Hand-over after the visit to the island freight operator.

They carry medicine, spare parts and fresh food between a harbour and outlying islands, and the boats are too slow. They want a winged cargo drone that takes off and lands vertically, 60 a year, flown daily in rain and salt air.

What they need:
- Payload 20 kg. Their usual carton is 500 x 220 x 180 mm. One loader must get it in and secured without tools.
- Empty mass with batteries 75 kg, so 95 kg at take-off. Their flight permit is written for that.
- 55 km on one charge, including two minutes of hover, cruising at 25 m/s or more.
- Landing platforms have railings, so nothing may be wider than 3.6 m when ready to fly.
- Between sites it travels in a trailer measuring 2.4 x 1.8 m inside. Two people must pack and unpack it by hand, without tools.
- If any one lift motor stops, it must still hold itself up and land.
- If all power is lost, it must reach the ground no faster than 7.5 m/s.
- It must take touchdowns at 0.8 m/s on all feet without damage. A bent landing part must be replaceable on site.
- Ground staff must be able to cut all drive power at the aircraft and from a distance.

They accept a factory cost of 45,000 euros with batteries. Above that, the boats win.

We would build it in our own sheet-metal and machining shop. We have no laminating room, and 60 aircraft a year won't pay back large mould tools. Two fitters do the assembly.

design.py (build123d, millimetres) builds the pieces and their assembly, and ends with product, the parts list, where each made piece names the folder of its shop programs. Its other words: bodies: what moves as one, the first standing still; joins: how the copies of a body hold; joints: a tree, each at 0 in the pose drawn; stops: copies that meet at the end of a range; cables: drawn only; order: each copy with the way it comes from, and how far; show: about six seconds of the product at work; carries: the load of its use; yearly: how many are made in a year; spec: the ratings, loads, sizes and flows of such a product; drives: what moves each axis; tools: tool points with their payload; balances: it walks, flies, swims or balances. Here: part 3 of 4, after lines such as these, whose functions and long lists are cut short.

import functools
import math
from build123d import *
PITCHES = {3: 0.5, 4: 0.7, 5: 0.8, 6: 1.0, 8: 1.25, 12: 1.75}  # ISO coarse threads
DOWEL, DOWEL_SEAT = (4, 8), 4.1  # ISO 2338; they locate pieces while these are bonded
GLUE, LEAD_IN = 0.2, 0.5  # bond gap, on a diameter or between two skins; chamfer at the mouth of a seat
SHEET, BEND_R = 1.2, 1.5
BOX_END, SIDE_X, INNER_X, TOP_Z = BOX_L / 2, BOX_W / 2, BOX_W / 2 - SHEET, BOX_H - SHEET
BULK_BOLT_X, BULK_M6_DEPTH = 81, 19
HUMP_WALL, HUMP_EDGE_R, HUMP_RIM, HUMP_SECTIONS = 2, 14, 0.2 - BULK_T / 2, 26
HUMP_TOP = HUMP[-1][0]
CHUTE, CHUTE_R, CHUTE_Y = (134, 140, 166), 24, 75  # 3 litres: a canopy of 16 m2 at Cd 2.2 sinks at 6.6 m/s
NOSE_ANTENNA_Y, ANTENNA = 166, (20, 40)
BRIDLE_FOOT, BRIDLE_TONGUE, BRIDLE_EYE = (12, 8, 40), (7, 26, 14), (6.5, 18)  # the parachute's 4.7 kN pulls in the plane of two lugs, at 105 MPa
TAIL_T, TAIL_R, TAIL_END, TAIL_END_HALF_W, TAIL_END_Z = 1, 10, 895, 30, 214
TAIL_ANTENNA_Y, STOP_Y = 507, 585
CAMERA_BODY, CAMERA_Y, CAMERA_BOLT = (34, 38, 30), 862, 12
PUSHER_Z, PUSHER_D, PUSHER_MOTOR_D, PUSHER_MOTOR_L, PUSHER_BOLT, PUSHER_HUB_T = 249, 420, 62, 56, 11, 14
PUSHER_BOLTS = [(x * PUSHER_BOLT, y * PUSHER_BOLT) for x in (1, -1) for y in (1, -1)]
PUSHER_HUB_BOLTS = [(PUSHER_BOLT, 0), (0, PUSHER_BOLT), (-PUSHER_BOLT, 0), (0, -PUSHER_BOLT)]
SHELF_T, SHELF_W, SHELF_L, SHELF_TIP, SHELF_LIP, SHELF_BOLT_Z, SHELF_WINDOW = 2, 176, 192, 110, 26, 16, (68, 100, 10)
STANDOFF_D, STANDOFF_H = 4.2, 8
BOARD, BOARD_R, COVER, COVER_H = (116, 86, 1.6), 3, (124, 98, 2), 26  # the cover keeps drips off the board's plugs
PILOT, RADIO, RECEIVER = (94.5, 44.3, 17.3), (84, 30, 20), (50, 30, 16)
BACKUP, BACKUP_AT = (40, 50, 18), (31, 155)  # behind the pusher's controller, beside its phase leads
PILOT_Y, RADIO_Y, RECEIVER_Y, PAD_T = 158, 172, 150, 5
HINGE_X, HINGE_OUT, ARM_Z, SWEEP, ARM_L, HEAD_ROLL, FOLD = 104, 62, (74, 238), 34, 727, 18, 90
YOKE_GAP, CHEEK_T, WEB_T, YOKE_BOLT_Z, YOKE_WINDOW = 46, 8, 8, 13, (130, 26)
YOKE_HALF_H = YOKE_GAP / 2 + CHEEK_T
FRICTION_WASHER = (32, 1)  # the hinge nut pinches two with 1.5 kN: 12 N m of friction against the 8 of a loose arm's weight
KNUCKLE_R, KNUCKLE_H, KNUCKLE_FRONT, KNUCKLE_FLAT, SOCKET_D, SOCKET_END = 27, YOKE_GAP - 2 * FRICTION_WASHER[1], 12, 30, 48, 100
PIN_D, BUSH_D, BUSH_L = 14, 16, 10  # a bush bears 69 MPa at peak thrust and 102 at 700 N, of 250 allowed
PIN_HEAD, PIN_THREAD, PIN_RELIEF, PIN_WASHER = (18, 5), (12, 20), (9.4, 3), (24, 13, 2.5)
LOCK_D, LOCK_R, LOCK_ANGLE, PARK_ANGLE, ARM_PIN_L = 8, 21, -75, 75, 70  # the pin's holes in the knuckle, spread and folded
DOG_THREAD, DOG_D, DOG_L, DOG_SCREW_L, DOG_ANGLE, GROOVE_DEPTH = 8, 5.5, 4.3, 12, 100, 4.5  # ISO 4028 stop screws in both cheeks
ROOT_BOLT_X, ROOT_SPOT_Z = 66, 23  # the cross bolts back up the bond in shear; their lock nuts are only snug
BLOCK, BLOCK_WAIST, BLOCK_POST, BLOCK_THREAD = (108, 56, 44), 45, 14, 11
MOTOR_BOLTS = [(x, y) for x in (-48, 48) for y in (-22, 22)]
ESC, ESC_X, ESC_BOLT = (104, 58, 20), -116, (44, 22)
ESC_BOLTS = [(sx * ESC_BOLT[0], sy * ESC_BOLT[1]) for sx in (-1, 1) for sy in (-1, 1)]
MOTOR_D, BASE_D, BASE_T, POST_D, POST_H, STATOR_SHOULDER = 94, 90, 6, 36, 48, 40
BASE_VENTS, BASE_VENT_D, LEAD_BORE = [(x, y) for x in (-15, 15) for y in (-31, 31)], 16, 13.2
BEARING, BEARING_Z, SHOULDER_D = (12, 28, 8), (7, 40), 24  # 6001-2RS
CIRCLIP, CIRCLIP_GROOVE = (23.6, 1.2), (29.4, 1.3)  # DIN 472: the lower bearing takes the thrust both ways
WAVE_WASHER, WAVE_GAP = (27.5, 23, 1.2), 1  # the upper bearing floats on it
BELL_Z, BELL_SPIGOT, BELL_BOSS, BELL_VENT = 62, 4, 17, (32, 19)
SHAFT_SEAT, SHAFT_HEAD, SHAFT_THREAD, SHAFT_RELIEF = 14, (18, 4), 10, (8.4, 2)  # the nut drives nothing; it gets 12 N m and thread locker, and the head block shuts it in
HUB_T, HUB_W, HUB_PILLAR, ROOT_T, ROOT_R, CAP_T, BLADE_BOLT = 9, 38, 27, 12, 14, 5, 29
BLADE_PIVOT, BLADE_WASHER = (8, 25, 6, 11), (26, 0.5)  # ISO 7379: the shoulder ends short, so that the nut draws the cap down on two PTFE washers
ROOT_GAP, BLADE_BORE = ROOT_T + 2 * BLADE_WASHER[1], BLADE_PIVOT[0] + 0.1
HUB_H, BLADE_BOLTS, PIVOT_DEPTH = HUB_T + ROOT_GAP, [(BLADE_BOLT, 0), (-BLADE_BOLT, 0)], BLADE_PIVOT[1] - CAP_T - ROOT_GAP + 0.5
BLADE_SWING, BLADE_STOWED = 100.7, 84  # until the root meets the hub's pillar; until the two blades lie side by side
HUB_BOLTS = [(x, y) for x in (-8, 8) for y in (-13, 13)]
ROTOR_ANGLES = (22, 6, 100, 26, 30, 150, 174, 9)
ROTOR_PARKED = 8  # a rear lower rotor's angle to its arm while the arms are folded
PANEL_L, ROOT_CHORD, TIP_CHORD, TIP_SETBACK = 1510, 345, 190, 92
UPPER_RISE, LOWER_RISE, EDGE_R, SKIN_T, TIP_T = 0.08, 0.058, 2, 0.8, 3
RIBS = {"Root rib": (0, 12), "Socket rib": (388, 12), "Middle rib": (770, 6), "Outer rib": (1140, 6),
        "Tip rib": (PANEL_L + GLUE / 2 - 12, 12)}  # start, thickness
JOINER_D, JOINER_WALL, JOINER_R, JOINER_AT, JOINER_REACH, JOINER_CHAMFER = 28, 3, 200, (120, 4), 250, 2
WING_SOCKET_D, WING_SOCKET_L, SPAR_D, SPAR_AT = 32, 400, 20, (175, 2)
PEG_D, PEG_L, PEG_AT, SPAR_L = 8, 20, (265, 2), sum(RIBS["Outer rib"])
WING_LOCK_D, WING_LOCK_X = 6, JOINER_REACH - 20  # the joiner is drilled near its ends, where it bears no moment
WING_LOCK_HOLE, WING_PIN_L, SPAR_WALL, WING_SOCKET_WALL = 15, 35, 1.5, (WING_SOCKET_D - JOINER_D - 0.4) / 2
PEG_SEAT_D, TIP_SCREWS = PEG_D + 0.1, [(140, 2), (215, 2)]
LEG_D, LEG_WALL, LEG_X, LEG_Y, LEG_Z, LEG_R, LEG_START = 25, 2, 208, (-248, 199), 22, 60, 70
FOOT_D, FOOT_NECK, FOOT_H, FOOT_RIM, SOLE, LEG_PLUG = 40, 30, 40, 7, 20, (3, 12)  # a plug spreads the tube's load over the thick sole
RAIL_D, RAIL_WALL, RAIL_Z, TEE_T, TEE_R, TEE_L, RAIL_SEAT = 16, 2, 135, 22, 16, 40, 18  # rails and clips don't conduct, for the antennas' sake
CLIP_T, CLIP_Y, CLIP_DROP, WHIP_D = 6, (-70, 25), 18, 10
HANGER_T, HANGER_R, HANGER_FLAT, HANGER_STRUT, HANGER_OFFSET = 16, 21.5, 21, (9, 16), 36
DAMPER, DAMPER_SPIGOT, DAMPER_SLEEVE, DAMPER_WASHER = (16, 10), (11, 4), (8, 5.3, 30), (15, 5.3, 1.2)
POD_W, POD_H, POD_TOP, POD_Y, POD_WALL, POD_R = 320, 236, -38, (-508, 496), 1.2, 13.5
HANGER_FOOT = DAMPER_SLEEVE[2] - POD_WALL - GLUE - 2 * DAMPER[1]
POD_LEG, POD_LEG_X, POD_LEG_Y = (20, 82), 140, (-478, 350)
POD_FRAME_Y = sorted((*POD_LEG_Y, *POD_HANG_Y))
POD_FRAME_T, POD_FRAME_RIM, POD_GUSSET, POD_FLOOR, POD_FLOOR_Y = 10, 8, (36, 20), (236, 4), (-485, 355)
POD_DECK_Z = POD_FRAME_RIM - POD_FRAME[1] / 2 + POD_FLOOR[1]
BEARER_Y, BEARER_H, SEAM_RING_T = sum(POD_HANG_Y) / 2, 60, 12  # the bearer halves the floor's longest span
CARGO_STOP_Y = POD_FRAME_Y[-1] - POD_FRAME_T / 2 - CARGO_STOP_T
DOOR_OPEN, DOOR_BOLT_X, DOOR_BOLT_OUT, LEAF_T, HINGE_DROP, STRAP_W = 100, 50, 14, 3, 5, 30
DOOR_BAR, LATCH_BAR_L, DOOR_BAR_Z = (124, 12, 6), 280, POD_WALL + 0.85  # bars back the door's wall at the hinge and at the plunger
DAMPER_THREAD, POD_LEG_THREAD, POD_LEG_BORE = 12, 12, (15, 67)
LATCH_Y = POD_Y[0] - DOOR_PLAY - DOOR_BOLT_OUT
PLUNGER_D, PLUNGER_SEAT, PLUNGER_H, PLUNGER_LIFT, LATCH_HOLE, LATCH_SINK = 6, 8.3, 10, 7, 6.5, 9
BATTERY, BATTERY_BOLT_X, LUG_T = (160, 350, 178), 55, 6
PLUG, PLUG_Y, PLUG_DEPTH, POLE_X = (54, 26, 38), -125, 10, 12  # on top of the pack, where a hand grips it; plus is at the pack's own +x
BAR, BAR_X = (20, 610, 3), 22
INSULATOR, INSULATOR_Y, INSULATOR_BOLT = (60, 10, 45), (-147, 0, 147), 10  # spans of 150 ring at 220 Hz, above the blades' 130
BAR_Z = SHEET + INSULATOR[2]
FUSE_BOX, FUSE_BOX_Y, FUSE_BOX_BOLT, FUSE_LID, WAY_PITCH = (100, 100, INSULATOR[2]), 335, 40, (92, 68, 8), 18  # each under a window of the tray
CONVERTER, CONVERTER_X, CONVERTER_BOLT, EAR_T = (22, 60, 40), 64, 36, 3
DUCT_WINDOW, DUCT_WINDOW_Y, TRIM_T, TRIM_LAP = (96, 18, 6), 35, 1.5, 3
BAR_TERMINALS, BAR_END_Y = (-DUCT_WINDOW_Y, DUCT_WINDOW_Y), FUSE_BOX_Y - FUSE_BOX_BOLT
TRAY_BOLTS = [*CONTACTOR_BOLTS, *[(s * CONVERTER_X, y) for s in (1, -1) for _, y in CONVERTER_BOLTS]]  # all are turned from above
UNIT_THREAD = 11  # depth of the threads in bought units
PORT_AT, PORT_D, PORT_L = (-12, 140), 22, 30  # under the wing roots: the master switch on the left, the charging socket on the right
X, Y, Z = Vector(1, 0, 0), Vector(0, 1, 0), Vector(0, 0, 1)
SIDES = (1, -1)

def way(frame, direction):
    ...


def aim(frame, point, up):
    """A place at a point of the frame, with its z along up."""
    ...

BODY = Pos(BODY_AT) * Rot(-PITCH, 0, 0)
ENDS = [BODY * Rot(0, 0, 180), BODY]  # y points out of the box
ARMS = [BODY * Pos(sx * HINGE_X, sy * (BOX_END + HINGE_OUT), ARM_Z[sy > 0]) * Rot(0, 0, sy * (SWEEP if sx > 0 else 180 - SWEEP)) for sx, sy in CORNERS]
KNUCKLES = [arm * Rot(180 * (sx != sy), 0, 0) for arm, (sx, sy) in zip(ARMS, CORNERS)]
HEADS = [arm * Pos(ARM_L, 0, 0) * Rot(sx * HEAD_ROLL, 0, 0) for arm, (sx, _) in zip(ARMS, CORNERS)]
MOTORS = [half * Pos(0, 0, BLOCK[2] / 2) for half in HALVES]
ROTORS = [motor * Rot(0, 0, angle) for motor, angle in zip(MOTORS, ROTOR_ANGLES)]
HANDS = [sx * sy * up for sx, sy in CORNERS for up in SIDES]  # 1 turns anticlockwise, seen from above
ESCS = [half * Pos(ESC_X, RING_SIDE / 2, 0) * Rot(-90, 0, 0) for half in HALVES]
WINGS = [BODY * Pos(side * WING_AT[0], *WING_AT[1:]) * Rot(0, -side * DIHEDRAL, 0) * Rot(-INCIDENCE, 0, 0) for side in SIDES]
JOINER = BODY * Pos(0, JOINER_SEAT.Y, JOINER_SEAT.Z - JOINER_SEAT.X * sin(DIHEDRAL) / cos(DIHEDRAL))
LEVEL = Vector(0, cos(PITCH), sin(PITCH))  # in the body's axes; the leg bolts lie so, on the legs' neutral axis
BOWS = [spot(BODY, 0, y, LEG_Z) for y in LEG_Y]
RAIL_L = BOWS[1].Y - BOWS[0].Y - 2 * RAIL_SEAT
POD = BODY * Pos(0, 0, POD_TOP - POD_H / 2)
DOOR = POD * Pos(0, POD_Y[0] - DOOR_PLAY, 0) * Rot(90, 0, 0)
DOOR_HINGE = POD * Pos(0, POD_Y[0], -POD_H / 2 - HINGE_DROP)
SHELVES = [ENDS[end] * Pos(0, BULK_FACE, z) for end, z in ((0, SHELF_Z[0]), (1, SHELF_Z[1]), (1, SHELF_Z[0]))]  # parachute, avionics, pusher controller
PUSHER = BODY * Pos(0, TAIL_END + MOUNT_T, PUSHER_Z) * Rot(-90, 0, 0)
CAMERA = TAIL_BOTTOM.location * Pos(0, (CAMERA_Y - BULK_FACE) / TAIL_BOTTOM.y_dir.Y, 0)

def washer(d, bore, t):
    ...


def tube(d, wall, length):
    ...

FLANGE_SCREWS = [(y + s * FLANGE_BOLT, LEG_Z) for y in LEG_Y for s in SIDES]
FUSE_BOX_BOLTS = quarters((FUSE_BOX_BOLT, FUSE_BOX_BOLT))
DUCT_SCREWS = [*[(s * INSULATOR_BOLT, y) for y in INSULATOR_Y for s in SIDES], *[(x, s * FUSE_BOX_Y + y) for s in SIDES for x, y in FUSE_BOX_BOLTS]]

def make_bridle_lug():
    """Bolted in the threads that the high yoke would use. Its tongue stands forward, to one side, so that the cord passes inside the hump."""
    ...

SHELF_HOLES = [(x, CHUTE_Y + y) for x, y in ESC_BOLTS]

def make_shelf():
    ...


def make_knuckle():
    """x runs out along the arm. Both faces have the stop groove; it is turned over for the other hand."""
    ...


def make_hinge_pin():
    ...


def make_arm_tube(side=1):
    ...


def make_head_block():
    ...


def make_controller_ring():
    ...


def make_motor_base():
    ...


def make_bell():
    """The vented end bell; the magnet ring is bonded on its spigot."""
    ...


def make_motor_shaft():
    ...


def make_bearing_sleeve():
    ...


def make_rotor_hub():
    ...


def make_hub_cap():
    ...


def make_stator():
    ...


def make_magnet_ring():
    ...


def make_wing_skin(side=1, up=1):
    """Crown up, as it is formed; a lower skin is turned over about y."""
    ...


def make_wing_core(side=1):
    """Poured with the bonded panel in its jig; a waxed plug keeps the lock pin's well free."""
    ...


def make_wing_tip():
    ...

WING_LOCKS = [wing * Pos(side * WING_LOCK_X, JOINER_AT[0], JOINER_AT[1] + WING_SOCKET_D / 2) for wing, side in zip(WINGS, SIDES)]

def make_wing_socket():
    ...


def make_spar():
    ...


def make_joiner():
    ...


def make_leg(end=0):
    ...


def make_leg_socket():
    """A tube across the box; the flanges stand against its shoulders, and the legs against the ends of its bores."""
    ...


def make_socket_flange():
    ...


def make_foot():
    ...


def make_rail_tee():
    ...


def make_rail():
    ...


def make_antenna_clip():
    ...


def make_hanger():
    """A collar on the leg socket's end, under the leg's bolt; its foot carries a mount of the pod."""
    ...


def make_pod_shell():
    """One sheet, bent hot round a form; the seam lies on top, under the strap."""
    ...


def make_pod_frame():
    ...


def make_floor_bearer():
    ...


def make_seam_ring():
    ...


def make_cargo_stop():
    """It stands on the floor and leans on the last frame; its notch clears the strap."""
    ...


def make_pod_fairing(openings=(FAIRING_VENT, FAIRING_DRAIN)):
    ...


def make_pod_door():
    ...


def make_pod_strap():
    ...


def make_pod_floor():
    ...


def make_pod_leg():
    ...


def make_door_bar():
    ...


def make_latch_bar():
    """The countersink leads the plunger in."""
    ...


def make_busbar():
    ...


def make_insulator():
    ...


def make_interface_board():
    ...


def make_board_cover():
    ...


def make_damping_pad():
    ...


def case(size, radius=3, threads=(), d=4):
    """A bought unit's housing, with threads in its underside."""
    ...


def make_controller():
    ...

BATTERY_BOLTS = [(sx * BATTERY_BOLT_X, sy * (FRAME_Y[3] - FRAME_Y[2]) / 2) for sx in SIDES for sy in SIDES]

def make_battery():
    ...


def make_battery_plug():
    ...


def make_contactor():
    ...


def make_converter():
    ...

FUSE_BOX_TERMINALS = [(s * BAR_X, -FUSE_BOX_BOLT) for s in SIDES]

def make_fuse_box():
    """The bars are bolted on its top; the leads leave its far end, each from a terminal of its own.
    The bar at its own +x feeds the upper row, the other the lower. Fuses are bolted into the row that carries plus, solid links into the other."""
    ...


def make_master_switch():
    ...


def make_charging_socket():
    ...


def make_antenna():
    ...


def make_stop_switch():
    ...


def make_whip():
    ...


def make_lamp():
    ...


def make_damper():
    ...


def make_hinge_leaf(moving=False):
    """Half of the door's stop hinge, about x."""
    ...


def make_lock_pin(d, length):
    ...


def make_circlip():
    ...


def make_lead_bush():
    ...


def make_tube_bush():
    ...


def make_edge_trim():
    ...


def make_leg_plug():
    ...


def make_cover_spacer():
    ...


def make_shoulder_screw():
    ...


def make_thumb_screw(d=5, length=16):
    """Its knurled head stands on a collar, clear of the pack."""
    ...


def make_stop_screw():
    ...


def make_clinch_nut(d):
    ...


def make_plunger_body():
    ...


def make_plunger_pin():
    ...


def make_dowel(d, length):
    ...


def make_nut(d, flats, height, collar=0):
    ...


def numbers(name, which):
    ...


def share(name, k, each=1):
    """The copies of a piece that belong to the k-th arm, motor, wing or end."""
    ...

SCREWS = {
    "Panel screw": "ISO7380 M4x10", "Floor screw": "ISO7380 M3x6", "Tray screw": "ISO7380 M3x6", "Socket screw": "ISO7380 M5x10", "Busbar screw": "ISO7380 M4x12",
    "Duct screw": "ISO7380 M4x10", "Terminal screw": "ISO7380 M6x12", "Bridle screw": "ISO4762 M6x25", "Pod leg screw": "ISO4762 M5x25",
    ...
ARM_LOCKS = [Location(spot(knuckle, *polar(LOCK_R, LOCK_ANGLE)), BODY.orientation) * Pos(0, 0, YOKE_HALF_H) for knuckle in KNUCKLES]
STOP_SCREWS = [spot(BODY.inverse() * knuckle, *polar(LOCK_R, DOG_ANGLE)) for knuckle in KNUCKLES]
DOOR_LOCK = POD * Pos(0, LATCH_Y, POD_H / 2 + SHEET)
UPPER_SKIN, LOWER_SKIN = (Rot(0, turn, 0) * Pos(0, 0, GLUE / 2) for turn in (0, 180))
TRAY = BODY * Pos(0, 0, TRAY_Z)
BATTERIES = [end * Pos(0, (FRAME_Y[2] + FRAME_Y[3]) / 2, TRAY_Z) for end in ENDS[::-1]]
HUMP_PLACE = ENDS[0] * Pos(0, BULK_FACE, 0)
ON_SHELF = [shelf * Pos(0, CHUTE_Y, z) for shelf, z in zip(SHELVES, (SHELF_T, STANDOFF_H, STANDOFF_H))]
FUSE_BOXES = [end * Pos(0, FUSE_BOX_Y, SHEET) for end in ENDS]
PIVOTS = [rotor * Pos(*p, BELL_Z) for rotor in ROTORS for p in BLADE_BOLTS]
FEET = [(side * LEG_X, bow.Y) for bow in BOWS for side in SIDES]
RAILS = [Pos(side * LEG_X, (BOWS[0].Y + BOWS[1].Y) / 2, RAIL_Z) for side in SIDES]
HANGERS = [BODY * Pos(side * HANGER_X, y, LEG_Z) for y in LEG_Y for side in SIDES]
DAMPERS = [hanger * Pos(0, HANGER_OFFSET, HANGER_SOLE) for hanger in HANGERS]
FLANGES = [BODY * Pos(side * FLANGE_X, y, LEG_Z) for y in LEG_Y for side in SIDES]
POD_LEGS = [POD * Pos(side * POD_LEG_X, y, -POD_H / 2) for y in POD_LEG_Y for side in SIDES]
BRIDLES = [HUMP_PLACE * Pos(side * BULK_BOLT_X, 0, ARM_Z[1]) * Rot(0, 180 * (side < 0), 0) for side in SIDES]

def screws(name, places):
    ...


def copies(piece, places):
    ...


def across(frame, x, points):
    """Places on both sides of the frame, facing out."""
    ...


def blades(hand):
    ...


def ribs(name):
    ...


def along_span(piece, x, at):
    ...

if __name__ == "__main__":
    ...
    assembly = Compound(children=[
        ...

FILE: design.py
        *screws("Camera screw", [BODY * CAMERA * Pos(0, s * CAMERA_BOLT, 0) for s in SIDES]),  # Camera screw
        *copies(make_antenna(), [HUMP_PLACE * Pos(0, NOSE_ANTENNA_Y, HUMP_TOP), BODY * Pos(0, TAIL_ANTENNA_Y, TOP_Z + TAIL_T)]),  # Satellite antenna
        *copies(make_nut(8, 13, 4), [HUMP_PLACE * Pos(0, NOSE_ANTENNA_Y, HUMP_TOP - HUMP_WALL - 4), BODY * Pos(0, TAIL_ANTENNA_Y, TOP_Z - 4)]),  # Antenna nut
        BODY * Pos(0, STOP_Y, TOP_Z + TAIL_T) * make_stop_switch(),  # Stop switch-1
        BODY * Pos(0, STOP_Y, TOP_Z - 6) * make_nut(12, 18, 6),  # Switch nut-1
        *copies(make_shelf(), SHELVES),  # Shelf
        *screws("Shelf screw", [aim(shelf, (s * BULK_BOLT_X, SHELF_T, SHELF_BOLT_Z), Y) for shelf in SHELVES for s in SIDES]),  # Shelf screw
        *copies(tube(STANDOFF_D, 0.6, STANDOFF_H), [shelf * Pos(*p) for shelf in SHELVES[1:] for p in SHELF_HOLES]),  # Standoff
        ON_SHELF[1] * make_interface_board(),  # Interface board-1
        *copies(make_cover_spacer(), [ON_SHELF[1] * Pos(*p, BOARD[2]) for p in ESC_BOLTS]),  # Cover spacer
        ON_SHELF[1] * Pos(0, 0, BOARD[2] + COVER_H) * make_board_cover(),  # Board cover-1
        *screws("Board screw", [ON_SHELF[1] * Pos(*p, BOARD[2] + COVER_H + COVER[2]) for p in ESC_BOLTS]),  # Board screw
        SHELVES[1] * Pos(0, PILOT_Y, SHELF_T) * make_damping_pad(),  # Damping pad-1
        SHELVES[1] * Pos(0, PILOT_Y, SHELF_T + PAD_T) * case(PILOT),  # Flight controller-1
        SHELVES[0] * Pos(0, RADIO_Y, SHELF_T) * case(RADIO),  # Radio-1
        SHELVES[0] * Pos(0, RECEIVER_Y, 0) * Rot(180, 0, 0) * case(RECEIVER),  # Stop receiver-1
        SHELVES[2] * Pos(*BACKUP_AT, SHELF_T) * case(BACKUP),  # Backup cell-1
        ON_SHELF[0] * case(CHUTE, CHUTE_R, ESC_BOLTS),  # Parachute-1
        *copies(make_bridle_lug(), BRIDLES),  # Bridle lug
        *screws("Bridle screw", [aim(lug, (0, BRIDLE_FOOT[1], s * YOKE_BOLT_Z), Y) for lug in BRIDLES for s in SIDES]),  # Bridle screw
        TRAY * make_contactor(),  # Contactor-1
        *copies(make_converter(), [TRAY * Pos(s * CONVERTER_X, 0, 0) for s in SIDES]),  # Converter
        *screws("Unit screw", [*[TRAY * Pos(*p, EAR_T) for p in TRAY_BOLTS], *[aim(SHELVES[0], p, -Z) for p in SHELF_HOLES]]),  # Unit screw
        *copies(make_clinch_nut(4), [aim(TRAY, (*p, -SHEET), -Z) for p in TRAY_BOLTS]),  # Unit nut
        *copies(make_edge_trim(), [TRAY * Pos(0, s * DUCT_WINDOW_Y, 0) for s in SIDES]),  # Edge trim
        aim(BODY, (SIDE_X, *PORT_AT), X) * make_master_switch(),  # Master switch-1
        aim(BODY, (-SIDE_X, *PORT_AT), -X) * make_charging_socket(),  # Charging socket-1
        *copies(make_nut(PORT_D, 25, 3), across(BODY, INNER_X - 3, [PORT_AT])),  # Panel nut
        *copies(make_insulator(), [BODY * Pos(0, y, SHEET) for y in INSULATOR_Y]),  # Insulator
        *copies(make_fuse_box(), FUSE_BOXES),  # Fuse box
        *screws("Duct screw", [aim(BODY, p, -Z) for p in DUCT_SCREWS]),  # Duct screw
        *copies(make_busbar(), [BODY * Pos(s * BAR_X, 0, BAR_Z) for s in SIDES]),  # Busbar
        *screws("Busbar screw", [BODY * Pos(s * BAR_X, y, BAR_Z + BAR[2]) for s in SIDES for y in INSULATOR_Y]),  # Busbar screw
        *screws("Terminal screw", [BODY * Pos(s * BAR_X, y, BAR_Z + BAR[2]) for s in SIDES for y in (-BAR_END_Y, *BAR_TERMINALS, BAR_END_Y)]),  # Terminal screw
        *copies(make_clinch_nut(6), [aim(BODY, (s * BAR_X, y, BAR_Z), -Z) for s in SIDES for y in BAR_TERMINALS]),  # Terminal nut
        *copies(make_battery(), BATTERIES),  # Battery
        *copies(make_thumb_screw(), [pack * Pos(*p, BATTERY[2]) for pack in BATTERIES for p in BATTERY_BOLTS]),  # Battery screw
        *copies(make_battery_plug(), [pack * Pos(0, PLUG_Y, BATTERY[2] - PLUG_DEPTH) for pack in BATTERIES]),  # Battery plug
        *copies(make_knuckle(), KNUCKLES),  # Knuckle
        *copies(tube(BUSH_D, (BUSH_D - PIN_D) / 2, BUSH_L), [arm * Pos(0, 0, z) for arm in ARMS for z in (KNUCKLE_H / 2 - BUSH_L, -KNUCKLE_H / 2)]),  # Hinge bush
        *copies(make_hinge_pin(), [arm * Pos(0, 0, YOKE_HALF_H) for arm in ARMS]),  # Hinge pin
        *copies(washer(FRICTION_WASHER[0], PIN_D + 0.2, FRICTION_WASHER[1]), [aim(arm, s * Z * KNUCKLE_H / 2, s * Z) for arm in ARMS for s in SIDES]),  # Friction washer
        *copies(washer(*PIN_WASHER), [aim(arm, (0, 0, -YOKE_HALF_H), -Z) for arm in ARMS]),  # Hinge washer
        *copies(make_nut(PIN_THREAD[0], 18, 10.8, 3.6), [aim(arm, (0, 0, -YOKE_HALF_H - PIN_WASHER[2]), -Z) for arm in ARMS]),  # Hinge nut
        *copies(make_stop_screw(), [aim(BODY, at + s * Z * YOKE_HALF_H, s * Z) for s in SIDES for at in STOP_SCREWS]),  # Stop screw
        *copies(make_lock_pin(LOCK_D, ARM_PIN_L), ARM_LOCKS),  # Arm lock pin
        *copies(make_arm_tube(1), ARMS[::2]),  # Left arm tube
        *copies(make_arm_tube(-1), ARMS[1::2]),  # Right arm tube
        *screws("Cross bolt", [p for arm, head in zip(ARMS, HEADS) for p in (arm * Pos(ROOT_BOLT_X, 0, ROOT_SPOT_Z), aim(head, (0, BLOCK_WAIST / 2, 0), Y))]),  # Cross bolt
        *copies(make_nut(5, 8, 4.7, 1.5), [p for arm, head in zip(ARMS, HEADS) for p in (aim(arm, (ROOT_BOLT_X, 0, -ROOT_SPOT_Z), -Z), aim(head, (0, -BLOCK_WAIST / 2, 0), -Y))]),  # Cross nut
        *copies(make_head_block(), HEADS),  # Head block
        *copies(make_controller_ring(), [head * Pos(ESC_X + s * ESC_BOLT[0], 0, 0) for head in HEADS for s in (-1, 1)]),  # Controller ring
        *copies(make_tube_bush(), [esc * Pos(0, 0, -12) for esc in ESCS]),  # Tube bush
        *copies(make_controller(), [*ESCS, ON_SHELF[2]]),  # Controller
        *screws("Controller screw", [esc * Pos(*p, ESC[2] - 3) for esc in (*ESCS, ON_SHELF[2]) for p in ESC_BOLTS]),  # Controller screw
        *copies(make_lamp(), [aim(head, (BLOCK[0] / 2, 0, 0), X) for head in HEADS]),  # Arm lamp
        *copies(make_motor_base(), MOTORS),  # Motor base
        *screws("Motor screw", [motor * Pos(*p, BASE_T) for motor in MOTORS for p in MOTOR_BOLTS]),  # Motor screw
        *copies(make_lead_bush(), [motor * Pos(*BASE_VENTS[1]) for motor in MOTORS]),  # Lead bush
        *copies(make_stator(), MOTORS),  # Stator
        *copies(tube(BEARING[1], 5.15, BEARING[2]), [motor * Pos(0, 0, z) for motor in MOTORS for z in BEARING_Z]),  # Bearing outer ring
        *copies(tube(17.1, 2.55, BEARING[2]), [rotor * Pos(0, 0, z) for rotor in ROTORS for z in BEARING_Z]),  # Bearing inner ring
        *copies(make_circlip(), [motor * Pos(0, 0, BEARING_Z[0] - CIRCLIP[1]) for motor in MOTORS]),  # Circlip
        *copies(washer(*WAVE_WASHER), [motor * Pos(0, 0, BEARING_Z[1] - WAVE_GAP) for motor in MOTORS]),  # Wave washer
        *copies(make_bearing_sleeve(), [rotor * Pos(0, 0, BEARING_Z[0] + BEARING[2]) for rotor in ROTORS]),  # Bearing sleeve
        *copies(make_motor_shaft(), ROTORS),  # Motor shaft
        *copies(make_nut(SHAFT_THREAD, 16, 5), [rotor * Pos(0, 0, BEARING_Z[0] - 5) for rotor in ROTORS]),  # Shaft nut
        *copies(make_bell(), ROTORS),  # Bell
        *copies(make_magnet_ring(), ROTORS),  # Magnet ring
        *copies(make_rotor_hub(), [rotor * Pos(0, 0, BELL_Z) for rotor in ROTORS]),  # Rotor hub
        *copies(make_hub_cap(), [rotor * Pos(0, 0, BELL_Z + HUB_H) for rotor in ROTORS]),  # Hub cap

        *screws("Hub screw", [rotor * Pos(*p, BELL_Z + HUB_H + CAP_T) for rotor in ROTORS for p in HUB_BOLTS]),  # Hub screw
        *copies(make_shoulder_screw(), [pivot * Pos(0, 0, HUB_H + CAP_T) for pivot in PIVOTS]),  # Blade bolt
        *copies(washer(BLADE_WASHER[0], BLADE_BORE, BLADE_WASHER[1]), [pivot * Pos(0, 0, z) for pivot in PIVOTS for z in (HUB_T, HUB_H - BLADE_WASHER[1])]),  # Blade washer
        *copies(make_nut(6, 10, 5.2, 1.8), [pivot * Rot(180, 0, 0) for pivot in PIVOTS]),  # Blade nut
        *blades(1),  # Blade CCW
        *blades(-1),  # Blade CW
        JOINER * make_joiner(),  # Wing joiner-1
        WINGS[0] * UPPER_SKIN * make_wing_skin(1, 1),  # Left upper skin-1
        WINGS[0] * LOWER_SKIN * make_wing_skin(1, -1),  # Left lower skin-1
        WINGS[1] * UPPER_SKIN * make_wing_skin(-1, 1),  # Right upper skin-1
        WINGS[1] * LOWER_SKIN * make_wing_skin(-1, -1),  # Right lower skin-1
        WINGS[0] * make_wing_core(1),  # Left core-1
        WINGS[1] * make_wing_core(-1),  # Right core-1
        *ribs("Root rib"),  # Root rib
        *ribs("Socket rib"),  # Socket rib
        *ribs("Middle rib"),  # Middle rib
        *ribs("Outer rib"),  # Outer rib
        *ribs("Tip rib"),  # Tip rib
        *along_span(make_wing_socket(), 0, JOINER_AT),  # Wing socket
        *along_span(make_spar(), 0, SPAR_AT),  # Spar
        *along_span(make_dowel(PEG_D, PEG_L), RIBS["Root rib"][1] - PEG_L, PEG_AT),  # Incidence pin
        *copies(make_wing_tip(), [wing * Pos(s * (PANEL_L + GLUE / 2 + TIP_T / 2), 0, 0) for wing, s in zip(WINGS, SIDES)]),  # Wing tip
        *screws("Tip screw", [aim(wing, (s * (PANEL_L + GLUE / 2 + TIP_T), *at), s * X) for wing, s in zip(WINGS, SIDES) for at in TIP_SCREWS]),  # Tip screw
        *copies(make_lock_pin(WING_LOCK_D, WING_PIN_L), WING_LOCKS),  # Wing lock pin
        *copies(make_leg_socket(), [BODY * Pos(0, y, LEG_Z) for y in LEG_Y]),  # Leg socket
        *copies(make_socket_flange(), FLANGES),  # Socket flange
        *copies(make_dowel(*DOWEL), [flange * Pos(0, 0, LEG_D / 2 + 0.5) for flange in FLANGES]),  # Flange dowel
        *screws("Socket screw", across(BODY, SIDE_X, FLANGE_SCREWS)),  # Socket screw
        *copies(make_leg(0), [Pos(BOWS[0]) * Rot(0, 0, turn) for turn in (0, 180)]),  # Front leg
        *copies(make_leg(1), [Pos(BOWS[1]) * Rot(0, 0, turn) for turn in (0, 180)]),  # Rear leg
        *screws("Leg bolt", [aim(hanger, -LEVEL * HANGER_FLAT, -LEVEL) for hanger in HANGERS]),  # Leg bolt
        *copies(make_nut(5, 8, 4.7, 1.5), [aim(hanger, LEVEL * HANGER_FLAT, LEVEL) for hanger in HANGERS]),  # Leg nut
        *copies(make_leg_plug(), [Pos(*p, SOLE + LEG_PLUG[0]) for p in FEET]),  # Leg plug
        *copies(make_foot(), [Pos(*p) for p in FEET]),  # Foot
        *copies(make_rail_tee(), [Pos(x, y, RAIL_Z) * Rot(0, 0, 180 * (y > 0)) for x, y in FEET]),  # Rail tee
        *copies(make_rail(), [aim(rail, (0, -RAIL_L / 2, 0), Y) for rail in RAILS]),  # Rail
        *copies(make_antenna_clip(), [rail * Pos(0, y, 0) for rail in RAILS for y in CLIP_Y]),  # Antenna clip
        *copies(make_whip(), [aim(rail, (0, -15, -CLIP_DROP), Y) for rail in RAILS]),  # Link antenna
        *copies(make_hanger(), HANGERS),  # Hanger
        *screws("Hanger screw", [damper * Pos(0, 0, HANGER_FOOT + DAMPER[1] + DAMPER_WASHER[2]) for damper in DAMPERS]),  # Hanger screw
        *copies(make_damper(), [damper * side for side in (Rot(180, 0, 0), Pos(0, 0, HANGER_FOOT)) for damper in DAMPERS]),  # Damper
        *copies(washer(*DAMPER_SLEEVE), [damper * Pos(0, 0, HANGER_FOOT + DAMPER[1] - DAMPER_SLEEVE[2]) for damper in DAMPERS]),  # Damper sleeve
        *copies(washer(*DAMPER_WASHER), [damper * Pos(0, 0, HANGER_FOOT + DAMPER[1]) for damper in DAMPERS]),  # Damper washer
        POD * make_pod_shell(),  # Pod shell-1
        *copies(make_pod_frame(), [POD * Pos(0, y, 0) for y in POD_FRAME_Y]),  # Pod frame
        POD * Pos(0, BEARER_Y, 0) * make_floor_bearer(),  # Floor bearer-1
        POD * Pos(0, CARGO_STOP_Y, 0) * make_cargo_stop(),  # Cargo stop-1
        POD * Pos(0, POD_Y[1], 0) * make_seam_ring(),  # Seam ring-1
        POD * Pos(0, 0, POD_DECK_Z - POD_FLOOR[1]) * make_pod_floor(),  # Pod floor-1
        POD * Pos(0, 0, POD_H / 2) * make_pod_strap(),  # Pod strap-1
        *copies(make_pod_leg(), POD_LEGS),  # Pod leg
        *screws("Pod leg screw", [aim(leg, (0, 0, POD_LEG_BORE[1] - POD_LEG[1]), -Z) for leg in POD_LEGS]),  # Pod leg screw
        POD * Pos(0, POD_Y[1] + GLUE / 2, 0) * Rot(-90, 0, 180) * make_pod_fairing(),  # Pod fairing-1
        DOOR * make_pod_door(),  # Pod door-1
        DOOR_HINGE * make_hinge_leaf(),  # Fixed leaf-1
        DOOR_HINGE * make_hinge_leaf(True),  # Door leaf-1
        *screws("Hinge screw", [aim(POD, (s * DOOR_BOLT_X, y, -POD_H / 2 - LEAF_T), -Z) for y in (POD_LEG_Y[0], LATCH_Y) for s in SIDES]),  # Hinge screw
        POD * Pos(0, LATCH_Y, DOOR_BAR_Z - POD_H / 2) * make_door_bar(),  # Door bar-1
        POD * Pos(0, LATCH_Y, POD_H / 2 - DOOR_BAR_Z) * make_latch_bar(),  # Latch bar-1
        DOOR_LOCK * make_plunger_body(),  # Plunger body-1
        DOOR_LOCK * make_plunger_pin(),  # Plunger pin-1
    ])


AL, SHEET_AL, STRONG_AL, STAINLESS = "aluminium 6061-T6", "aluminium 5052-H32", "aluminium 7075-T6", "stainless steel 420"
WHITE, IVORY, BLACK, SILVER = "white paint", "#d9d7cf paint", "black anodised", "aluminium"
MADE = {
    "Floor": (SHEET_AL, IVORY), "Side panel": (STRONG_AL, IVORY), "Longeron": (AL, SILVER), "Wing seat": (AL, SILVER), "Bulkhead": (STRONG_AL, SILVER),
    "Battery tray": (SHEET_AL, SILVER),
    "Bay frame": (AL, SILVER), "Seal strip": ("rubber EPDM", "black rubber"), "Lid": (SHEET_AL, IVORY), "Panel gasket": ("rubber EPDM", "black rubber"),
    "Top panel": ("ASA", "#dcd8c8 plastic"),
    "Catch": (SHEET_AL, IVORY), "Yoke": (STRONG_AL, BLACK), "Hump": ("resin", WHITE), "Parachute hatch": ("ASA", "grey plastic"),
    "Hatch gasket": ("rubber EPDM", "black rubber"), "Board cover": ("ASA", "white plastic"),
    "Tail tub": (SHEET_AL, WHITE), "Tail deck": (SHEET_AL, WHITE),
    "Pusher mount": (SHEET_AL, SILVER), "Shelf": (SHEET_AL, SILVER), "Interface board": ("FR4", "green plastic"), "Damping pad": ("foam", "black plastic"),
    "Insulator": ("phenolic laminate", "brown plastic"), "Busbar": ("copper", "#e0561e paint"), "Knuckle": (STRONG_AL, BLACK), "Hinge pin": (STAINLESS, "stainless steel"),
    "Left arm tube": (STRONG_AL, BLACK), "Right arm tube": (STRONG_AL, BLACK), "Head block": (AL, BLACK), "Controller ring": (AL, BLACK), "Motor base": (AL, BLACK),
    "Bearing sleeve": ("stainless steel 304", "stainless steel"), "Motor shaft": (STAINLESS, "stainless steel"), "Bell": (AL, BLACK), "Rotor hub": (AL, BLACK),
    "Hub cap": (AL, BLACK),
    "Wing joiner": (AL, SILVER), **{f"{side} {face} skin": ("ASA", "white plastic") for side in ("Left", "Right") for face in ("upper", "lower")},
    **{name: ("plywood", "plywood") for name in RIBS},
    "Wing socket": (STRONG_AL, SILVER), "Spar": (STRONG_AL, SILVER), "Wing tip": ("ASA", "white plastic"), "Leg socket": (AL, BLACK), "Front leg": (AL, BLACK),
    "Rear leg": (AL, BLACK), "Socket flange": (AL, SILVER),
    "Foot": ("rubber EPDM", "#e0561e rubber"), "Rail tee": (AL, SILVER), "Rail": ("phenolic laminate", "black plastic"),
    "Antenna clip": ("ASA", "white plastic"), "Hanger": (AL, BLACK),
    "Pod shell": ("ASA", "white plastic"), "Floor bearer": (AL, SILVER), "Cargo stop": ("plywood", "plywood"), "Seam ring": ("plywood", "plywood"),
    "Pod frame": (AL, SILVER), "Pod floor": ("plywood", "plywood"), "Pod strap": (SHEET_AL, WHITE), "Pod leg": (AL, BLACK), "Pod fairing": ("ASA", "white plastic"),
    "Pod door": ("ASA", "white plastic"), "Door bar": (AL, SILVER), "Latch bar": (AL, SILVER), "Bridle lug": (STRONG_AL, SILVER),
}


def threads(d, points, start, end):
    return [{"male": False, "d": d, "pitch": PITCHES[d], "from": [*p, start], "to": [*p, end]} for p in points]


def stud(d, pitch, start, end):
    return [{"male": True, "d": d, "pitch": pitch, "from": [0, 0, start], "to": [0, 0, end]}]


def unit(name, grams, finish="black plastic", **more):
    return {"bought": name, "grams": grams, "finish": finish, **more}


LIFT_MOTOR = "frameless outrunner motor kit 8335, 24N28P, 72 rpm/V, 67 V 3800 W, 9000 W for a minute"
WING_FOAM = "two-part rigid polyurethane pour foam, 35 kg/m3"
PUSHER_MOTOR = "outrunner motor 6218, 140 rpm/V, 67 V 2500 W"
STOP_HINGE = "stop hinge 124 x 60, opens 100 degrees"
PLUNGER = "self-clinching spring plunger with knurled shank, pin 6, lift 7"
BOUGHT = {
    **{name: {"bought": standard} for name, standard in SCREWS.items()},
    **{name: {"bought": standard} for name, standard in {
        "Antenna nut": "ISO4035 M8", "Switch nut": "ISO4035 M12x1", "Hinge nut": "ISO7040 M12", "Hinge washer": "ISO7089 M12", "Cross nut": "ISO7040 M5",
        "Leg nut": "ISO7040 M5", "Mount nut": "ISO10511 M3", "Tray nut": "CLINCH M3", "Unit nut": "CLINCH M4", "Seat dowel": "ISO2338 4x8", "Flange dowel": "ISO2338 4x8",
        "Shaft nut": "ISO4035 M10x1", "Standoff": "STANDOFF M3x8", "Blade nut": "ISO7040 M6", "Floor nut": "CLINCH M3", "Deck nut": "CLINCH M3",
        "Terminal nut": "CLINCH M6", "Incidence pin": "ISO2338 8x20", "Bearing outer ring": "BEARING 6001", "Bearing inner ring": "BEARING 6001"}.items()},
    "Stator": unit(LIFT_MOTOR, 780, "copper"),
    "Magnet ring": unit(LIFT_MOTOR, 345, "#d4d6d8 paint"),
    "Circlip": unit("circlip for bores DIN 472 28 x 1.2", 1.8, "blackened steel", material="spring steel", flexible=True),
    "Wave washer": unit("wave spring washer for 6001 bearings 27.5 x 23 x 0.3, free height 2.5", 0.5, "blackened steel", material="spring steel", flexible=True),
    "Blade bolt": unit("shoulder screw ISO 7379 8 x 25, M6", 17, "blackened steel", threads=stud(6, 1, -BLADE_PIVOT[1], -BLADE_PIVOT[1] - BLADE_PIVOT[3])),
    "Blade washer": unit("PTFE washer 8 x 26 x 0.5", 0.5, "white plastic", material="PTFE"),
    "Left core": unit(WING_FOAM, 350, "#e6d9a8 plastic", material="foam"),
    "Right core": unit(WING_FOAM, 350, "#e6d9a8 plastic", material="foam"),
    "Blade CCW": unit("carbon folding propeller blade 34.7 x 19, anticlockwise", 95),
    "Blade CW": unit("carbon folding propeller blade 34.7 x 19, clockwise", 95),
    "Controller": unit("potted sensorless motor controller 18S 120 A, 200 A peak, with telemetry and a 12 V lamp output, aluminium case", 230, "aluminium"),
    "Pusher stator": unit(PUSHER_MOTOR, 330, "dark grey paint", threads=threads(4, PUSHER_BOLTS, 0, 8)),
    "Pusher bell": unit(PUSHER_MOTOR, 190, "dark grey paint", threads=threads(3, PUSHER_HUB_BOLTS, PUSHER_MOTOR_L, PUSHER_MOTOR_L - 8)),
    "Pusher propeller": unit("carbon propeller 16.5 x 13", 65),
    "Battery": unit("lithium battery pack 18S 52 Ah 67 V, 76 V full, in a hard case with lugs, protection board with CAN, thermistor and 300 A fuse", 14300,
                    "dark grey plastic"),
    "Battery plug": unit("keyed latching touch-proof battery plug, two poles 200 A, 500 A for 10 s, and data contacts", 75, "#e0a020 plastic"),
    "Battery screw": unit("thumb screw M5 x 16 with knurled polyamide head 20 and nylon patch", 7, threads=stud(5, PITCHES[5], 0, -16)),
    "Contactor": unit("bistable DC contactor 500 A, 1000 A for 20 s, with precharge, terminal cover and fused taps, two self-interrupting coils 12 V 12 W", 420),
    "Fuse box": unit("covered two-pole fuse box 80 V 500 A, five ways fused at 100 A", 260,
                     threads=threads(4, FUSE_BOX_BOLTS, 0, UNIT_THREAD) + threads(6, FUSE_BOX_TERMINALS, FUSE_BOX[2], FUSE_BOX[2] - UNIT_THREAD)),
    "Master switch": unit("sealed key switch 22 mm, two poles, 80 V DC 3 A", 40, "stainless steel", threads=stud(PORT_D, 1, 0, -PORT_L)),
    "Charging socket": unit("sealed touch-proof panel socket 22 mm with cap, two poles 80 V 40 A", 30, threads=stud(PORT_D, 1, 0, -PORT_L)),
    "Panel nut": unit("panel nut M22 x 1", 4, "stainless steel", threads=[{"male": False, "d": PORT_D, "pitch": 1, "from": [0, 0, 0], "to": [0, 0, 3]}]),
    "Converter": unit("DC-DC converter 67 V to 12 V 60 W, fused", 90, "aluminium"),
    "Cover spacer": unit("hexagon spacer M3 x 26, male and female", 2, "aluminium", threads=stud(3, 0.5, 0, -6) + threads(3, [(0, 0)], COVER_H, COVER_H - UNIT_THREAD)),
    "Flight controller": unit("flight controller 5 V 3 W with two power inputs, three inertial units, barometer and dual GNSS receiver", 90, "#d86a1c plastic"),
    "Radio": unit("sealed data link with cellular modem and remote ID on built-in antennas, 12 V 6 W", 80, "aluminium"),
    "Stop receiver": unit("sealed remote stop receiver with built-in antenna, 12 V 0.5 W", 35),
    "Backup cell": unit("sealed 12 V backup cell 0.3 Ah with charger, 1.5 A, switches off two hours after the supply fails", 60),
    "Parachute": unit("sealed parachute canister, canopy 16 m2, with launcher, own sensor, backup cell and motor cut-off output", 2100, "#b8281e plastic",
                      threads=threads(4, ESC_BOLTS, 0, UNIT_THREAD)),
    "Satellite antenna": unit("helical GNSS antenna, M8 stem", 22, threads=stud(8, 1.25, 0, -9)),
    "Link antenna": unit("rod antenna 900 MHz", 20),
    "Landing camera": unit("landing camera with laser rangefinder, 5 V 2 W", 55, threads=threads(3, [(0, s * CAMERA_BOLT) for s in SIDES], 0, UNIT_THREAD)),
    "Stop switch": unit("sealed latching changeover stop switch 12 mm, 24 V 2 A", 14, threads=stud(12, 1, 0, -12)),
    "Arm lamp": unit("LED position lamp for 37 mm tube, 12 V 1 W", 22),
    "Grommet": unit("rubber grommet 6 x 3, groove 1.2", 0.2, "black rubber", material="rubber EPDM"),
    "Edge trim": unit("rubber edge trim for 1.2 mm sheet", 4, "black rubber", material="rubber EPDM"),
    "Lead bush": unit("rubber cable bush 16 x 13", 0.7, "black rubber", material="rubber EPDM"),
    "Tube bush": unit("rubber cable bush 18 x 16", 1, "black rubber", material="rubber EPDM"),
    "Lid seal": unit("self-adhesive EPDM foam tape 6 x 4", 3, "black rubber", material="foam"),
    "Stop screw": unit("hardened set screw with dog point ISO 4028 M8 x 12, zinc flake", 3, "zinc steel",
                       threads=stud(DOG_THREAD, PITCHES[DOG_THREAD], 0, DOG_L - DOG_SCREW_L)),
    "Hinge bush": unit("steel-backed plain bush ISO 3547 14 x 16 x 10, 250 MPa static", 3.5, "bronze"),
    "Friction washer": unit("fibre friction washer 14 x 32 x 1", 1, "brown plastic", material="phenolic laminate"),
    "Leg plug": unit("ribbed polyamide plug for 25 x 2 tube", 5, material="PA6"),
    "Arm lock pin": unit("ball lock pin 8 x 65", 36, "blackened steel"),
    "Wing lock pin": unit("ball lock pin 6 x 32", 14, "stainless steel"),
    "Plunger body": unit(PLUNGER, 4, "stainless steel"),
    "Plunger pin": unit(PLUNGER, 8, "stainless steel"),
    "Damper": unit("rubber ring with spigot 16 x 8 x 10, half of a two-piece fail-safe mount", 2, "black rubber", material="rubber EPDM"),
    "Damper sleeve": unit("spacer tube 8 x 5.3 x 30", 6.6, "stainless steel"),
    "Damper washer": unit("large washer ISO 7093 M5", 1.5, "stainless steel"),
    "Fixed leaf": unit(STOP_HINGE, 50, "white paint"),
    "Door leaf": unit(STOP_HINGE, 22, "white paint"),
}
PIECES = {**{name: {"folder": name.lower().replace(" ", "_"), "material": material, "finish": finish} for name, (material, finish) in MADE.items()}, **BOUGHT}

# ---------------------------------------------------------------- what moves
ARM_NAMES = [f"{end} {side}" for end in ("front", "rear") for side in ("left", "right")]
ROTOR_NAMES = [f"{arm} {level} rotor" for arm in ARM_NAMES for level in ("upper", "lower")]
BLADE_NAMES = [f"{rotor} blade {k}" for rotor in ROTOR_NAMES for k in (1, 2)]
WING_NAMES = ["left wing", "right wing"]
WING_OFF = 1300  # clear of a folding arm's blades


def arm_tube(k):
    return f"{'Right' if k % 2 else 'Left'} arm tube-{k // 2 + 1}"


def rotor_blades(m):
    return share("Blade CCW" if HANDS[m] > 0 else "Blade CW", HANDS[:m].count(HANDS[m]), 2)


BLADES = [blade for m in range(8) for blade in rotor_blades(m)]


def shares(k, **counts):
    return [copy for name, each in counts.items() for copy in share(name.replace("_", " "), k, each)]


def skins(w):
    return [f"{('Left', 'Right')[w]} {face} skin-1" for face in ("upper", "lower")]


def core(w):
    return f"{('Left', 'Right')[w]} core-1"


BODIES = {
    "frame": ["Floor-1"],
    **{f"{name} arm": [arm_tube(k), *shares(k, Knuckle=1, Hinge_bush=2, Cross_bolt=2, Cross_nut=2, Head_block=1, Controller_ring=2, Controller=2, Controller_screw=8,
        Friction_washer=2, Tube_bush=2, Arm_lamp=1, Motor_base=2, Motor_screw=8, Lead_bush=2, Stator=2, Bearing_outer_ring=4, Circlip=2, Wave_washer=2)]
       for k, name in enumerate(ARM_NAMES)},
    **{f"{name} lock": share("Arm lock pin", k) for k, name in enumerate(ARM_NAMES)},
    **{name: shares(m, Bell=1, Magnet_ring=1, Motor_shaft=1, Bearing_inner_ring=2, Bearing_sleeve=1, Shaft_nut=1, Rotor_hub=1, Hub_cap=1, Hub_screw=4, Blade_bolt=2,
        Blade_washer=4, Blade_nut=2) for m, name in enumerate(ROTOR_NAMES)},
    **{name: [blade] for name, blade in zip(BLADE_NAMES, BLADES)},
    "pusher": ["Pusher bell-1", "Pusher propeller-1", *numbers("Propeller screw", 4)],
    **{name: [*skins(w), core(w), *[f"{rib}-{w + 1}" for rib in RIBS], *shares(w, Wing_socket=1, Spar=1, Incidence_pin=1, Wing_tip=1, Tip_screw=2)]
       for w, name in enumerate(WING_NAMES)},
    **{f"{name} lock": share("Wing lock pin", w) for w, name in enumerate(WING_NAMES)},
    "door": ["Pod door-1", "Door leaf-1", "Door bar-1", "Latch bar-1", *share("Hinge screw", 1, 2)],
    "door lock": ["Plunger pin-1"],
}


def joint(name, kind, parent, moves, frame, axis, **more):
    return {"name": name, "type": kind, "on": parent, "moves": moves, "at": frame.position, "axis": way(frame, axis), **more}


def lock(name, frame, length):
    return joint(name, "slide", "frame", name, frame, Z, range=[0, length + 2], comes_out=True)


def before_fold(k):
    """Lock pin out and that side's wing off. Its rear lower rotor is turned almost along the arm, where the front head passes it by 6 mm;
    the other rotors' blades are swung side by side beyond their heads. The rear arm folds first."""
    side = k % 2
    stowed, passed = (2 * side, 2 * side + 1, 2 * side + 4), 2 * side + 5
    rear = {f"{ARM_NAMES[k + 2]} lock": ARM_PIN_L + 2, f"{ARM_NAMES[k + 2]} fold": FOLD} if k < 2 else {}
    return {f"{ARM_NAMES[k]} lock": ARM_PIN_L + 2, f"{WING_NAMES[side]} lock": WING_PIN_L + 2, WING_NAMES[side]: WING_OFF,
            ROTOR_NAMES[passed]: SIDES[side] * ROTOR_PARKED - ROTOR_ANGLES[passed], **{ROTOR_NAMES[m]: 90 - ROTOR_ANGLES[m] for m in stowed},
            **{BLADE_NAMES[2 * m + j]: -SIDES[j] * BLADE_STOWED for m in stowed for j in range(2)}, **rear}


JOINTS = [
    # A lock pin is kept in by its balls, which aren't drawn; an arm's pin also goes into a second hole to hold the arm folded
    *[lock(f"{name} lock", ARM_LOCKS[k], ARM_PIN_L) for k, name in enumerate(ARM_NAMES)],
    *[lock(f"{name} lock", WING_LOCKS[w], WING_PIN_L) for w, name in enumerate(WING_NAMES)],
    joint("door lock", "slide", "frame", "door lock", DOOR_LOCK, Z, range=[0, PLUNGER_LIFT], holds_by=["Plunger pin-1", "Plunger body-1"]),
    *[joint(name, "slide", "frame", name, WINGS[w] * Pos(0, *JOINER_AT), SIDES[w] * X, range=[0, WING_OFF], comes_out=True, after={f"{name} lock": WING_PIN_L + 2},
            holds_by=[f"Wing lock pin-{w + 1}", f"Wing socket-{w + 1}"]) for w, name in enumerate(WING_NAMES)],
    *[joint(f"{name} fold", "hinge", "frame", f"{name} arm", KNUCKLES[k], -Z, range=[0, FOLD], after=before_fold(k),
            holds_by=[f"Arm lock pin-{k + 1}", f"Knuckle-{k + 1}"]) for k, name in enumerate(ARM_NAMES)],
    *[joint(name, "hinge", f"{ARM_NAMES[m // 2]} arm", name, MOTORS[m], Z) for m, name in enumerate(ROTOR_NAMES)],
    *[joint(name, "hinge", ROTOR_NAMES[b // 2], name, PIVOTS[b] * Pos(0, 0, HUB_T + ROOT_GAP / 2), Z, range=[-BLADE_SWING, BLADE_SWING],
            holds_by=[f"Blade washer-{2 * b + 2}", BLADES[b]]) for b, name in enumerate(BLADE_NAMES)],
    joint("pusher", "hinge", "frame", "pusher", PUSHER, Z),
    joint("door", "hinge", "frame", "door", DOOR_HINGE, X, range=[0, DOOR_OPEN], after={"door lock": PLUNGER_LIFT}, holds_by=["Plunger pin-1", "Latch bar-1"]),
]
STOPS = [
    *[{"joint": f"{name} fold", "at": angle, "between": [f"Knuckle-{k + 1}", f"Stop screw-{k + 1}"]} for k, name in enumerate(ARM_NAMES) for angle in (0, FOLD)],
    *[{"joint": name, "at": 0, "between": [f"Wing socket-{w + 1}", f"Side panel-{w + 1}"]} for w, name in enumerate(WING_NAMES)],
    {"joint": "door", "at": 0, "between": ["Pod door-1", "Pod shell-1"]},
    {"joint": "door", "at": DOOR_OPEN, "between": ["Door leaf-1", "Fixed leaf-1"]},
]
# Direct drives. A lift rotor takes 7.7 N m in hover at 2,780 rpm, 10 with one motor out, and 15 at 3,900 rpm, where the eight give 1,890 N.
DRIVES = [
    *[{"joint": name, "by": [f"Stator-{m + 1}", f"Magnet ring-{m + 1}"], "rated": 10, "peak": 16, "speed": 3900 * 6, "brake": False}
      for m, name in enumerate(ROTOR_NAMES)],
    {"joint": "pusher", "by": ["Pusher stator-1", "Pusher bell-1"], "rated": 3, "peak": 5, "speed": 8000 * 6, "brake": False},
]


def joined(how, firsts, seconds):
    return [[a, b, how] for a in firsts for b in seconds]


def paired(how, firsts, seconds):
    """Each of the seconds with an equal share of the firsts."""
    return [[a, seconds[k * len(seconds) // len(firsts)], how] for k, a in enumerate(firsts)]


SIDE_PANELS, LEGS, ARM_TUBES = numbers("Side panel", 2), [*numbers("Front leg", 2), *numbers("Rear leg", 2)], [arm_tube(k) for k in range(4)]
JOINS = [
    *[join for name in ("Longeron", "Wing seat", "Seal strip") for join in paired("glue", numbers(name, 2), SIDE_PANELS)],
    *joined("glue", SIDE_PANELS, ["Floor-1", "Battery tray-1", *numbers("Bulkhead", 2), *numbers("Bay frame", 4)]),
    *paired("glue", numbers("Seat dowel", 4), numbers("Wing seat", 2)),
    *joined("glue", numbers("Bay frame", 4), ["Battery tray-1"]),
    *joined("glue", numbers("Wing seat", 2), ["Wing joiner-1"]),
    *joined("glue", [*numbers("Panel gasket", 4), *numbers("Catch", 12)], ["Lid-1"]),
    *paired("glue", numbers("Top panel", 4), numbers("Panel gasket", 4)),
    *paired("glue", numbers("Lid seal", 2), numbers("Longeron", 2)),
    ["Hatch gasket-1", "Hump-1", "glue"], ["Parachute hatch-1", "Hatch gasket-1", "glue"],  # the hatch by weak tape all round, which the launcher peels
    ["Damping pad-1", "Shelf-2", "glue"], ["Flight controller-1", "Damping pad-1", "glue"],
    ["Backup cell-1", "Shelf-3", "glue"],
    *joined("glue", ["Radio-1", "Stop receiver-1"], ["Shelf-1"]),  # these, the cell and the pad by tape that peels off
    *paired("press", numbers("Standoff", 8), ["Shelf-2", "Shelf-3"]),
    *joined("press", numbers("Floor nut", 14), ["Floor-1"]), *joined("press", numbers("Deck nut", 6), ["Tail tub-1"]),
    *joined("press", [*numbers("Tray nut", 6), *numbers("Unit nut", 6)], ["Battery tray-1"]),
    *paired("press", numbers("Terminal nut", 4), numbers("Busbar", 2)),
    *paired("press", numbers("Battery plug", 2), numbers("Battery", 2)),  # plugged in and latched by hand
    *paired("glue", numbers("Socket flange", 4), numbers("Leg socket", 2)),
    *paired("glue", numbers("Socket flange", (1, 3, 2, 4)), SIDE_PANELS),
    *paired("glue", numbers("Flange dowel", 4), numbers("Socket flange", 4)),
    *[join for name, how in (("Foot", "press"), ("Leg plug", "press"), ("Rail tee", "glue")) for join in paired(how, numbers(name, 4), LEGS)],
    *paired("glue", numbers("Rail tee", (1, 3, 2, 4)), numbers("Rail", 2)),
    *[join for name in ("Rail", "Link antenna") for join in paired("glue", numbers("Antenna clip", 4), numbers(name, 2))],
    *paired("press", numbers("Hinge bush", 8), numbers("Knuckle", 4)),  # sold oversize for an H7 bore and drawn as fitted
    *paired("glue", numbers("Friction washer", 8), numbers("Knuckle", 4)),
    *paired("press", numbers("Tube bush", 8), ARM_TUBES),
    # The controller rings are bonded with both controllers screwed on, which sets their pitch and turn
    *[join for name, count in (("Knuckle", 4), ("Head block", 4), ("Controller ring", 8), ("Arm lamp", 4))
      for join in paired("glue", numbers(name, count), ARM_TUBES)],
    *paired("press", numbers("Lead bush", 8), numbers("Motor base", 8)),
    *paired("glue", numbers("Stator", 8), numbers("Motor base", 8)),
    *paired("press", numbers("Bearing outer ring", range(1, 17, 2)), numbers("Motor base", 8)),
    *paired("press", numbers("Bearing inner ring", 16), numbers("Motor shaft", 8)),
    *paired("press", numbers("Motor shaft", 8), numbers("Bell", 8)),
    *paired("glue", numbers("Magnet ring", 8), numbers("Bell", 8)),
    *[join for w in range(2) for join in joined("glue", [*[f"{rib}-{w + 1}" for rib in RIBS], core(w)], skins(w))],
    *[join for rib, (start, _) in RIBS.items() if start < SPAR_L for join in paired("glue", numbers(rib, 2), numbers("Spar", 2))],
    *[[*skins(w), "glue"] for w in range(2)],
    *[join for rib in ("Root rib", "Socket rib") for join in paired("glue", numbers(rib, 2), numbers("Wing socket", 2))],
    *paired("glue", numbers("Incidence pin", 2), numbers("Root rib", 2)),
    *joined("glue", [*numbers("Pod frame", 4), "Floor bearer-1", "Seam ring-1"], ["Pod shell-1"]),
    *joined("glue", [*numbers("Pod frame", 4), "Floor bearer-1"], ["Pod floor-1"]),
    ["Cargo stop-1", "Pod frame-4", "glue"], ["Pod strap-1", "Pod shell-1", "glue"], ["Plunger body-1", "Pod strap-1", "press"], ["Pod fairing-1", "Seam ring-1", "glue"],
    *joined("glue", ["Door bar-1", "Latch bar-1"], ["Pod door-1"]),
]


# ---------------------------------------------------------------- order of assembly
def put(names, frame=BODY, direction=Z, travel=40):
    return {"put": [names] if isinstance(names, str) else names, "from": way(frame, Vector(direction).normalized()), "travel": travel}


def carry(names, *moves):
    """Several straight moves in the body's axes, from the place outward."""
    return {"put": [names] if isinstance(names, str) else names, "path": [way(BODY, move) for move in moves]}


def group(name, first, steps, frame, direction, travel):
    return [{"group": name, "steps": [{"put": [first]}, *steps]}, put(f"@{name}", frame, direction, travel)]


def side_steps(s):
    out = SIDES[s] * X
    panel = [put(f"Longeron-{s + 1}", BODY, -out), put(f"Lid seal-{s + 1}"), put(f"Wing seat-{s + 1}", BODY, -out),
             put([f"Seal strip-{s + 1}", f"Grommet-{s + 1}", *share("Seat dowel", s, 2), ("Master switch-1", "Charging socket-1")[s]], BODY, out),
             put(f"Panel nut-{s + 1}", BODY, -out)]
    return group(f"side {s + 1}", SIDE_PANELS[s], panel, WINGS[s], out, 420)


def motor_steps(m):
    n, motor = m + 1, MOTORS[m]
    low, high = ([f"Bearing outer ring-{2 * m + j}", f"Bearing inner ring-{2 * m + j}"] for j in (1, 2))
    bell = group(f"bell {n}", f"Bell-{n}", [put(f"Motor shaft-{n}", motor, Z, 70), put(f"Magnet ring-{n}", motor, -Z, 60)], motor, Z, 70)
    return group(f"motor {n}", f"Motor base-{n}",
                 [put(low, motor, -Z), put(f"Circlip-{n}", motor, -Z), put([f"Bearing sleeve-{n}", f"Wave washer-{n}"], motor, Z, 50), put(high, motor),
                  put(f"Lead bush-{n}", motor), put(f"Stator-{n}", motor, Z, 50), *bell, put(f"Shaft nut-{n}", motor, -Z)], motor, Z, 40)


def arm_steps(k):
    n, arm, head = k + 1, ARMS[k], HEADS[k]
    steps = [*[put(f"{name}-{2 * k + j + 1}", arm, SIDES[j] * Z) for name in ("Hinge bush", "Friction washer") for j in range(2)],
             put(arm_tube(k), arm, X, 80), put(f"Cross bolt-{2 * k + 1}", arm, Z, 60), put(f"Cross nut-{2 * k + 1}", arm, -Z),
             put(share("Controller ring", k, 2), arm, X, 230), put(f"Head block-{n}", arm, X, 120), put(f"Cross bolt-{2 * k + 2}", head, Y, 70),
             put(f"Cross nut-{2 * k + 2}", head, -Y), put(f"Arm lamp-{n}", arm, X)]
    for m in (2 * k, 2 * k + 1):
        steps += [*motor_steps(m), put(share("Motor screw", m, 4), MOTORS[m], Z, 80), put(f"Tube bush-{m + 1}", ESCS[m]),
                  put(f"Controller-{m + 1}", ESCS[m]), put(share("Controller screw", m, 4), ESCS[m])]
    return [*group(f"arm {n}", f"Knuckle-{n}", steps, arm, X, 80), put(f"Hinge pin-{n}", arm, Z, 90), put(f"Hinge washer-{n}", arm, -Z, 25),
            put(f"Hinge nut-{n}", arm, -Z, 25), put(f"Stop screw-{n}", arm, Z, 20), put(f"Stop screw-{n + 4}", arm, -Z, 20), put(f"Arm lock pin-{n}", arm, Z, 75)]


def wing_steps(w):
    n, wing, out = w + 1, WINGS[w], SIDES[w] * X
    steps = [put(f"{rib}-{n}", wing, out, SPAR_L - start + 10) for rib, (start, _) in RIBS.items() if start < SPAR_L]
    steps += [put(f"Wing socket-{n}", wing, -out, WING_SOCKET_L + 10), put(f"Incidence pin-{n}", wing, -out), put(skins(w)[1], wing, -Z), put(f"Tip rib-{n}", wing),
              put(skins(w)[0], wing), {"put": [core(w)], "in_place": "poured"}, put(f"Wing tip-{n}", wing, out), put(share("Tip screw", w, 2), wing, out)]
    return [*group(f"wing {n}", f"Spar-{n}", steps, wing, out, JOINER_REACH + 20), put(f"Wing lock pin-{n}", wing)]


def rotor_steps(m):
    motor = MOTORS[m]
    washers = share("Blade washer", m, 4)
    steps = [put(washers[::2], motor), put(rotor_blades(m), motor), put(washers[1::2], motor), put(f"Hub cap-{m + 1}", motor), put(share("Blade bolt", m, 2), motor),
             put(share("Blade nut", m, 2), motor, -Z)]
    return [*group(f"rotor {m + 1}", f"Rotor hub-{m + 1}", steps, motor, Z, 40), put(share("Hub screw", m, 4), motor)]


def socket_steps(e):
    steps = [*[put(f"Socket flange-{2 * e + s + 1}", BODY, SIDES[s] * X, 70) for s in range(2)], put(share("Flange dowel", e, 2))]
    return [{"group": f"socket {e + 1}", "steps": [{"put": [f"Leg socket-{e + 1}"]}, *steps]}, carry(f"@socket {e + 1}", -260 * X)]


def leg_steps(k):
    n, out = k + 1, SIDES[k % 2] * X
    return [put(f"Hanger-{n}", BODY, out), *group(f"leg {n}", LEGS[k], [put(f"Leg plug-{n}", Location(), -Z)], BODY, out, 90),
            put(f"Leg bolt-{n}", BODY, -LEVEL, 60), put(f"Leg nut-{n}", BODY, LEVEL, 20)]


def rail_steps(s):
    steps = [put(share("Antenna clip", s, 2), Location(), Y, RAIL_L), put(f"Link antenna-{s + 1}", Location(), Y, 160), put(f"Rail tee-{s + 1}", Location(), -Y),
             put(f"Rail tee-{s + 3}", Location(), Y)]
    return group(f"rail {s + 1}", f"Rail-{s + 1}", steps, Location(), -Z, RAIL_Z + 20)


ORDER = [
    {"put": ["Floor-1"]},
    *[put(share("Floor nut", s, 7), BODY, -SIDES[s] * X) for s in range(2)],
    put([*numbers("Insulator", 3), *numbers("Fuse box", 2)]), put(numbers("Duct screw", 14), BODY, -Z),
    *side_steps(0), put(share("Floor screw", 0, 7), BODY, X), put(numbers("Bulkhead", 2), BODY, -X),
    *socket_steps(0), *socket_steps(1), put(share("Socket screw", 0, 4), BODY, X),
    *[step for s in range(2) for step in group(f"busbar {s + 1}", f"Busbar-{s + 1}", [put(share("Terminal nut", s, 2), BODY, -Z)], BODY, Z, 40)],
    put([*numbers("Busbar screw", 6), *numbers("Terminal screw", 8)]),
    {"group": "tray", "steps": [{"put": ["Battery tray-1"]}, *[put(share("Tray nut", s, 3), BODY, -SIDES[s] * X) for s in range(2)], put(numbers("Unit nut", 6), BODY, -Z),
                                put([*numbers("Edge trim", 2), "Contactor-1", *numbers("Converter", 2)]), put(numbers("Unit screw", 6))]},
    carry("@tray", 15 * Z, -200 * X), put(share("Tray screw", 0, 3), BODY, X),
    put(numbers("Bay frame", 4), BODY, -X, 200), put(share("Panel screw", 0, 12), BODY, X), put("Wing joiner-1", WINGS[0], -X, JOINER_REACH + 30),
    *side_steps(1), put(shares(1, Floor_screw=7, Panel_screw=12, Tray_screw=3, Socket_screw=4), BODY, -X),
    *[step for k in range(4) for step in leg_steps(k)],
    *rail_steps(0), *rail_steps(1), put(numbers("Foot", 4), Location(), -Z),
    *[step for e, end in enumerate(ENDS) for step in (put(f"Yoke-{e + 1}", end, Y), put(share("Yoke screw", e, 4), end, Y, 90))],
    put(numbers("Bridle lug", 2), BODY, -Y), put(numbers("Bridle screw", 4), BODY, -Y),
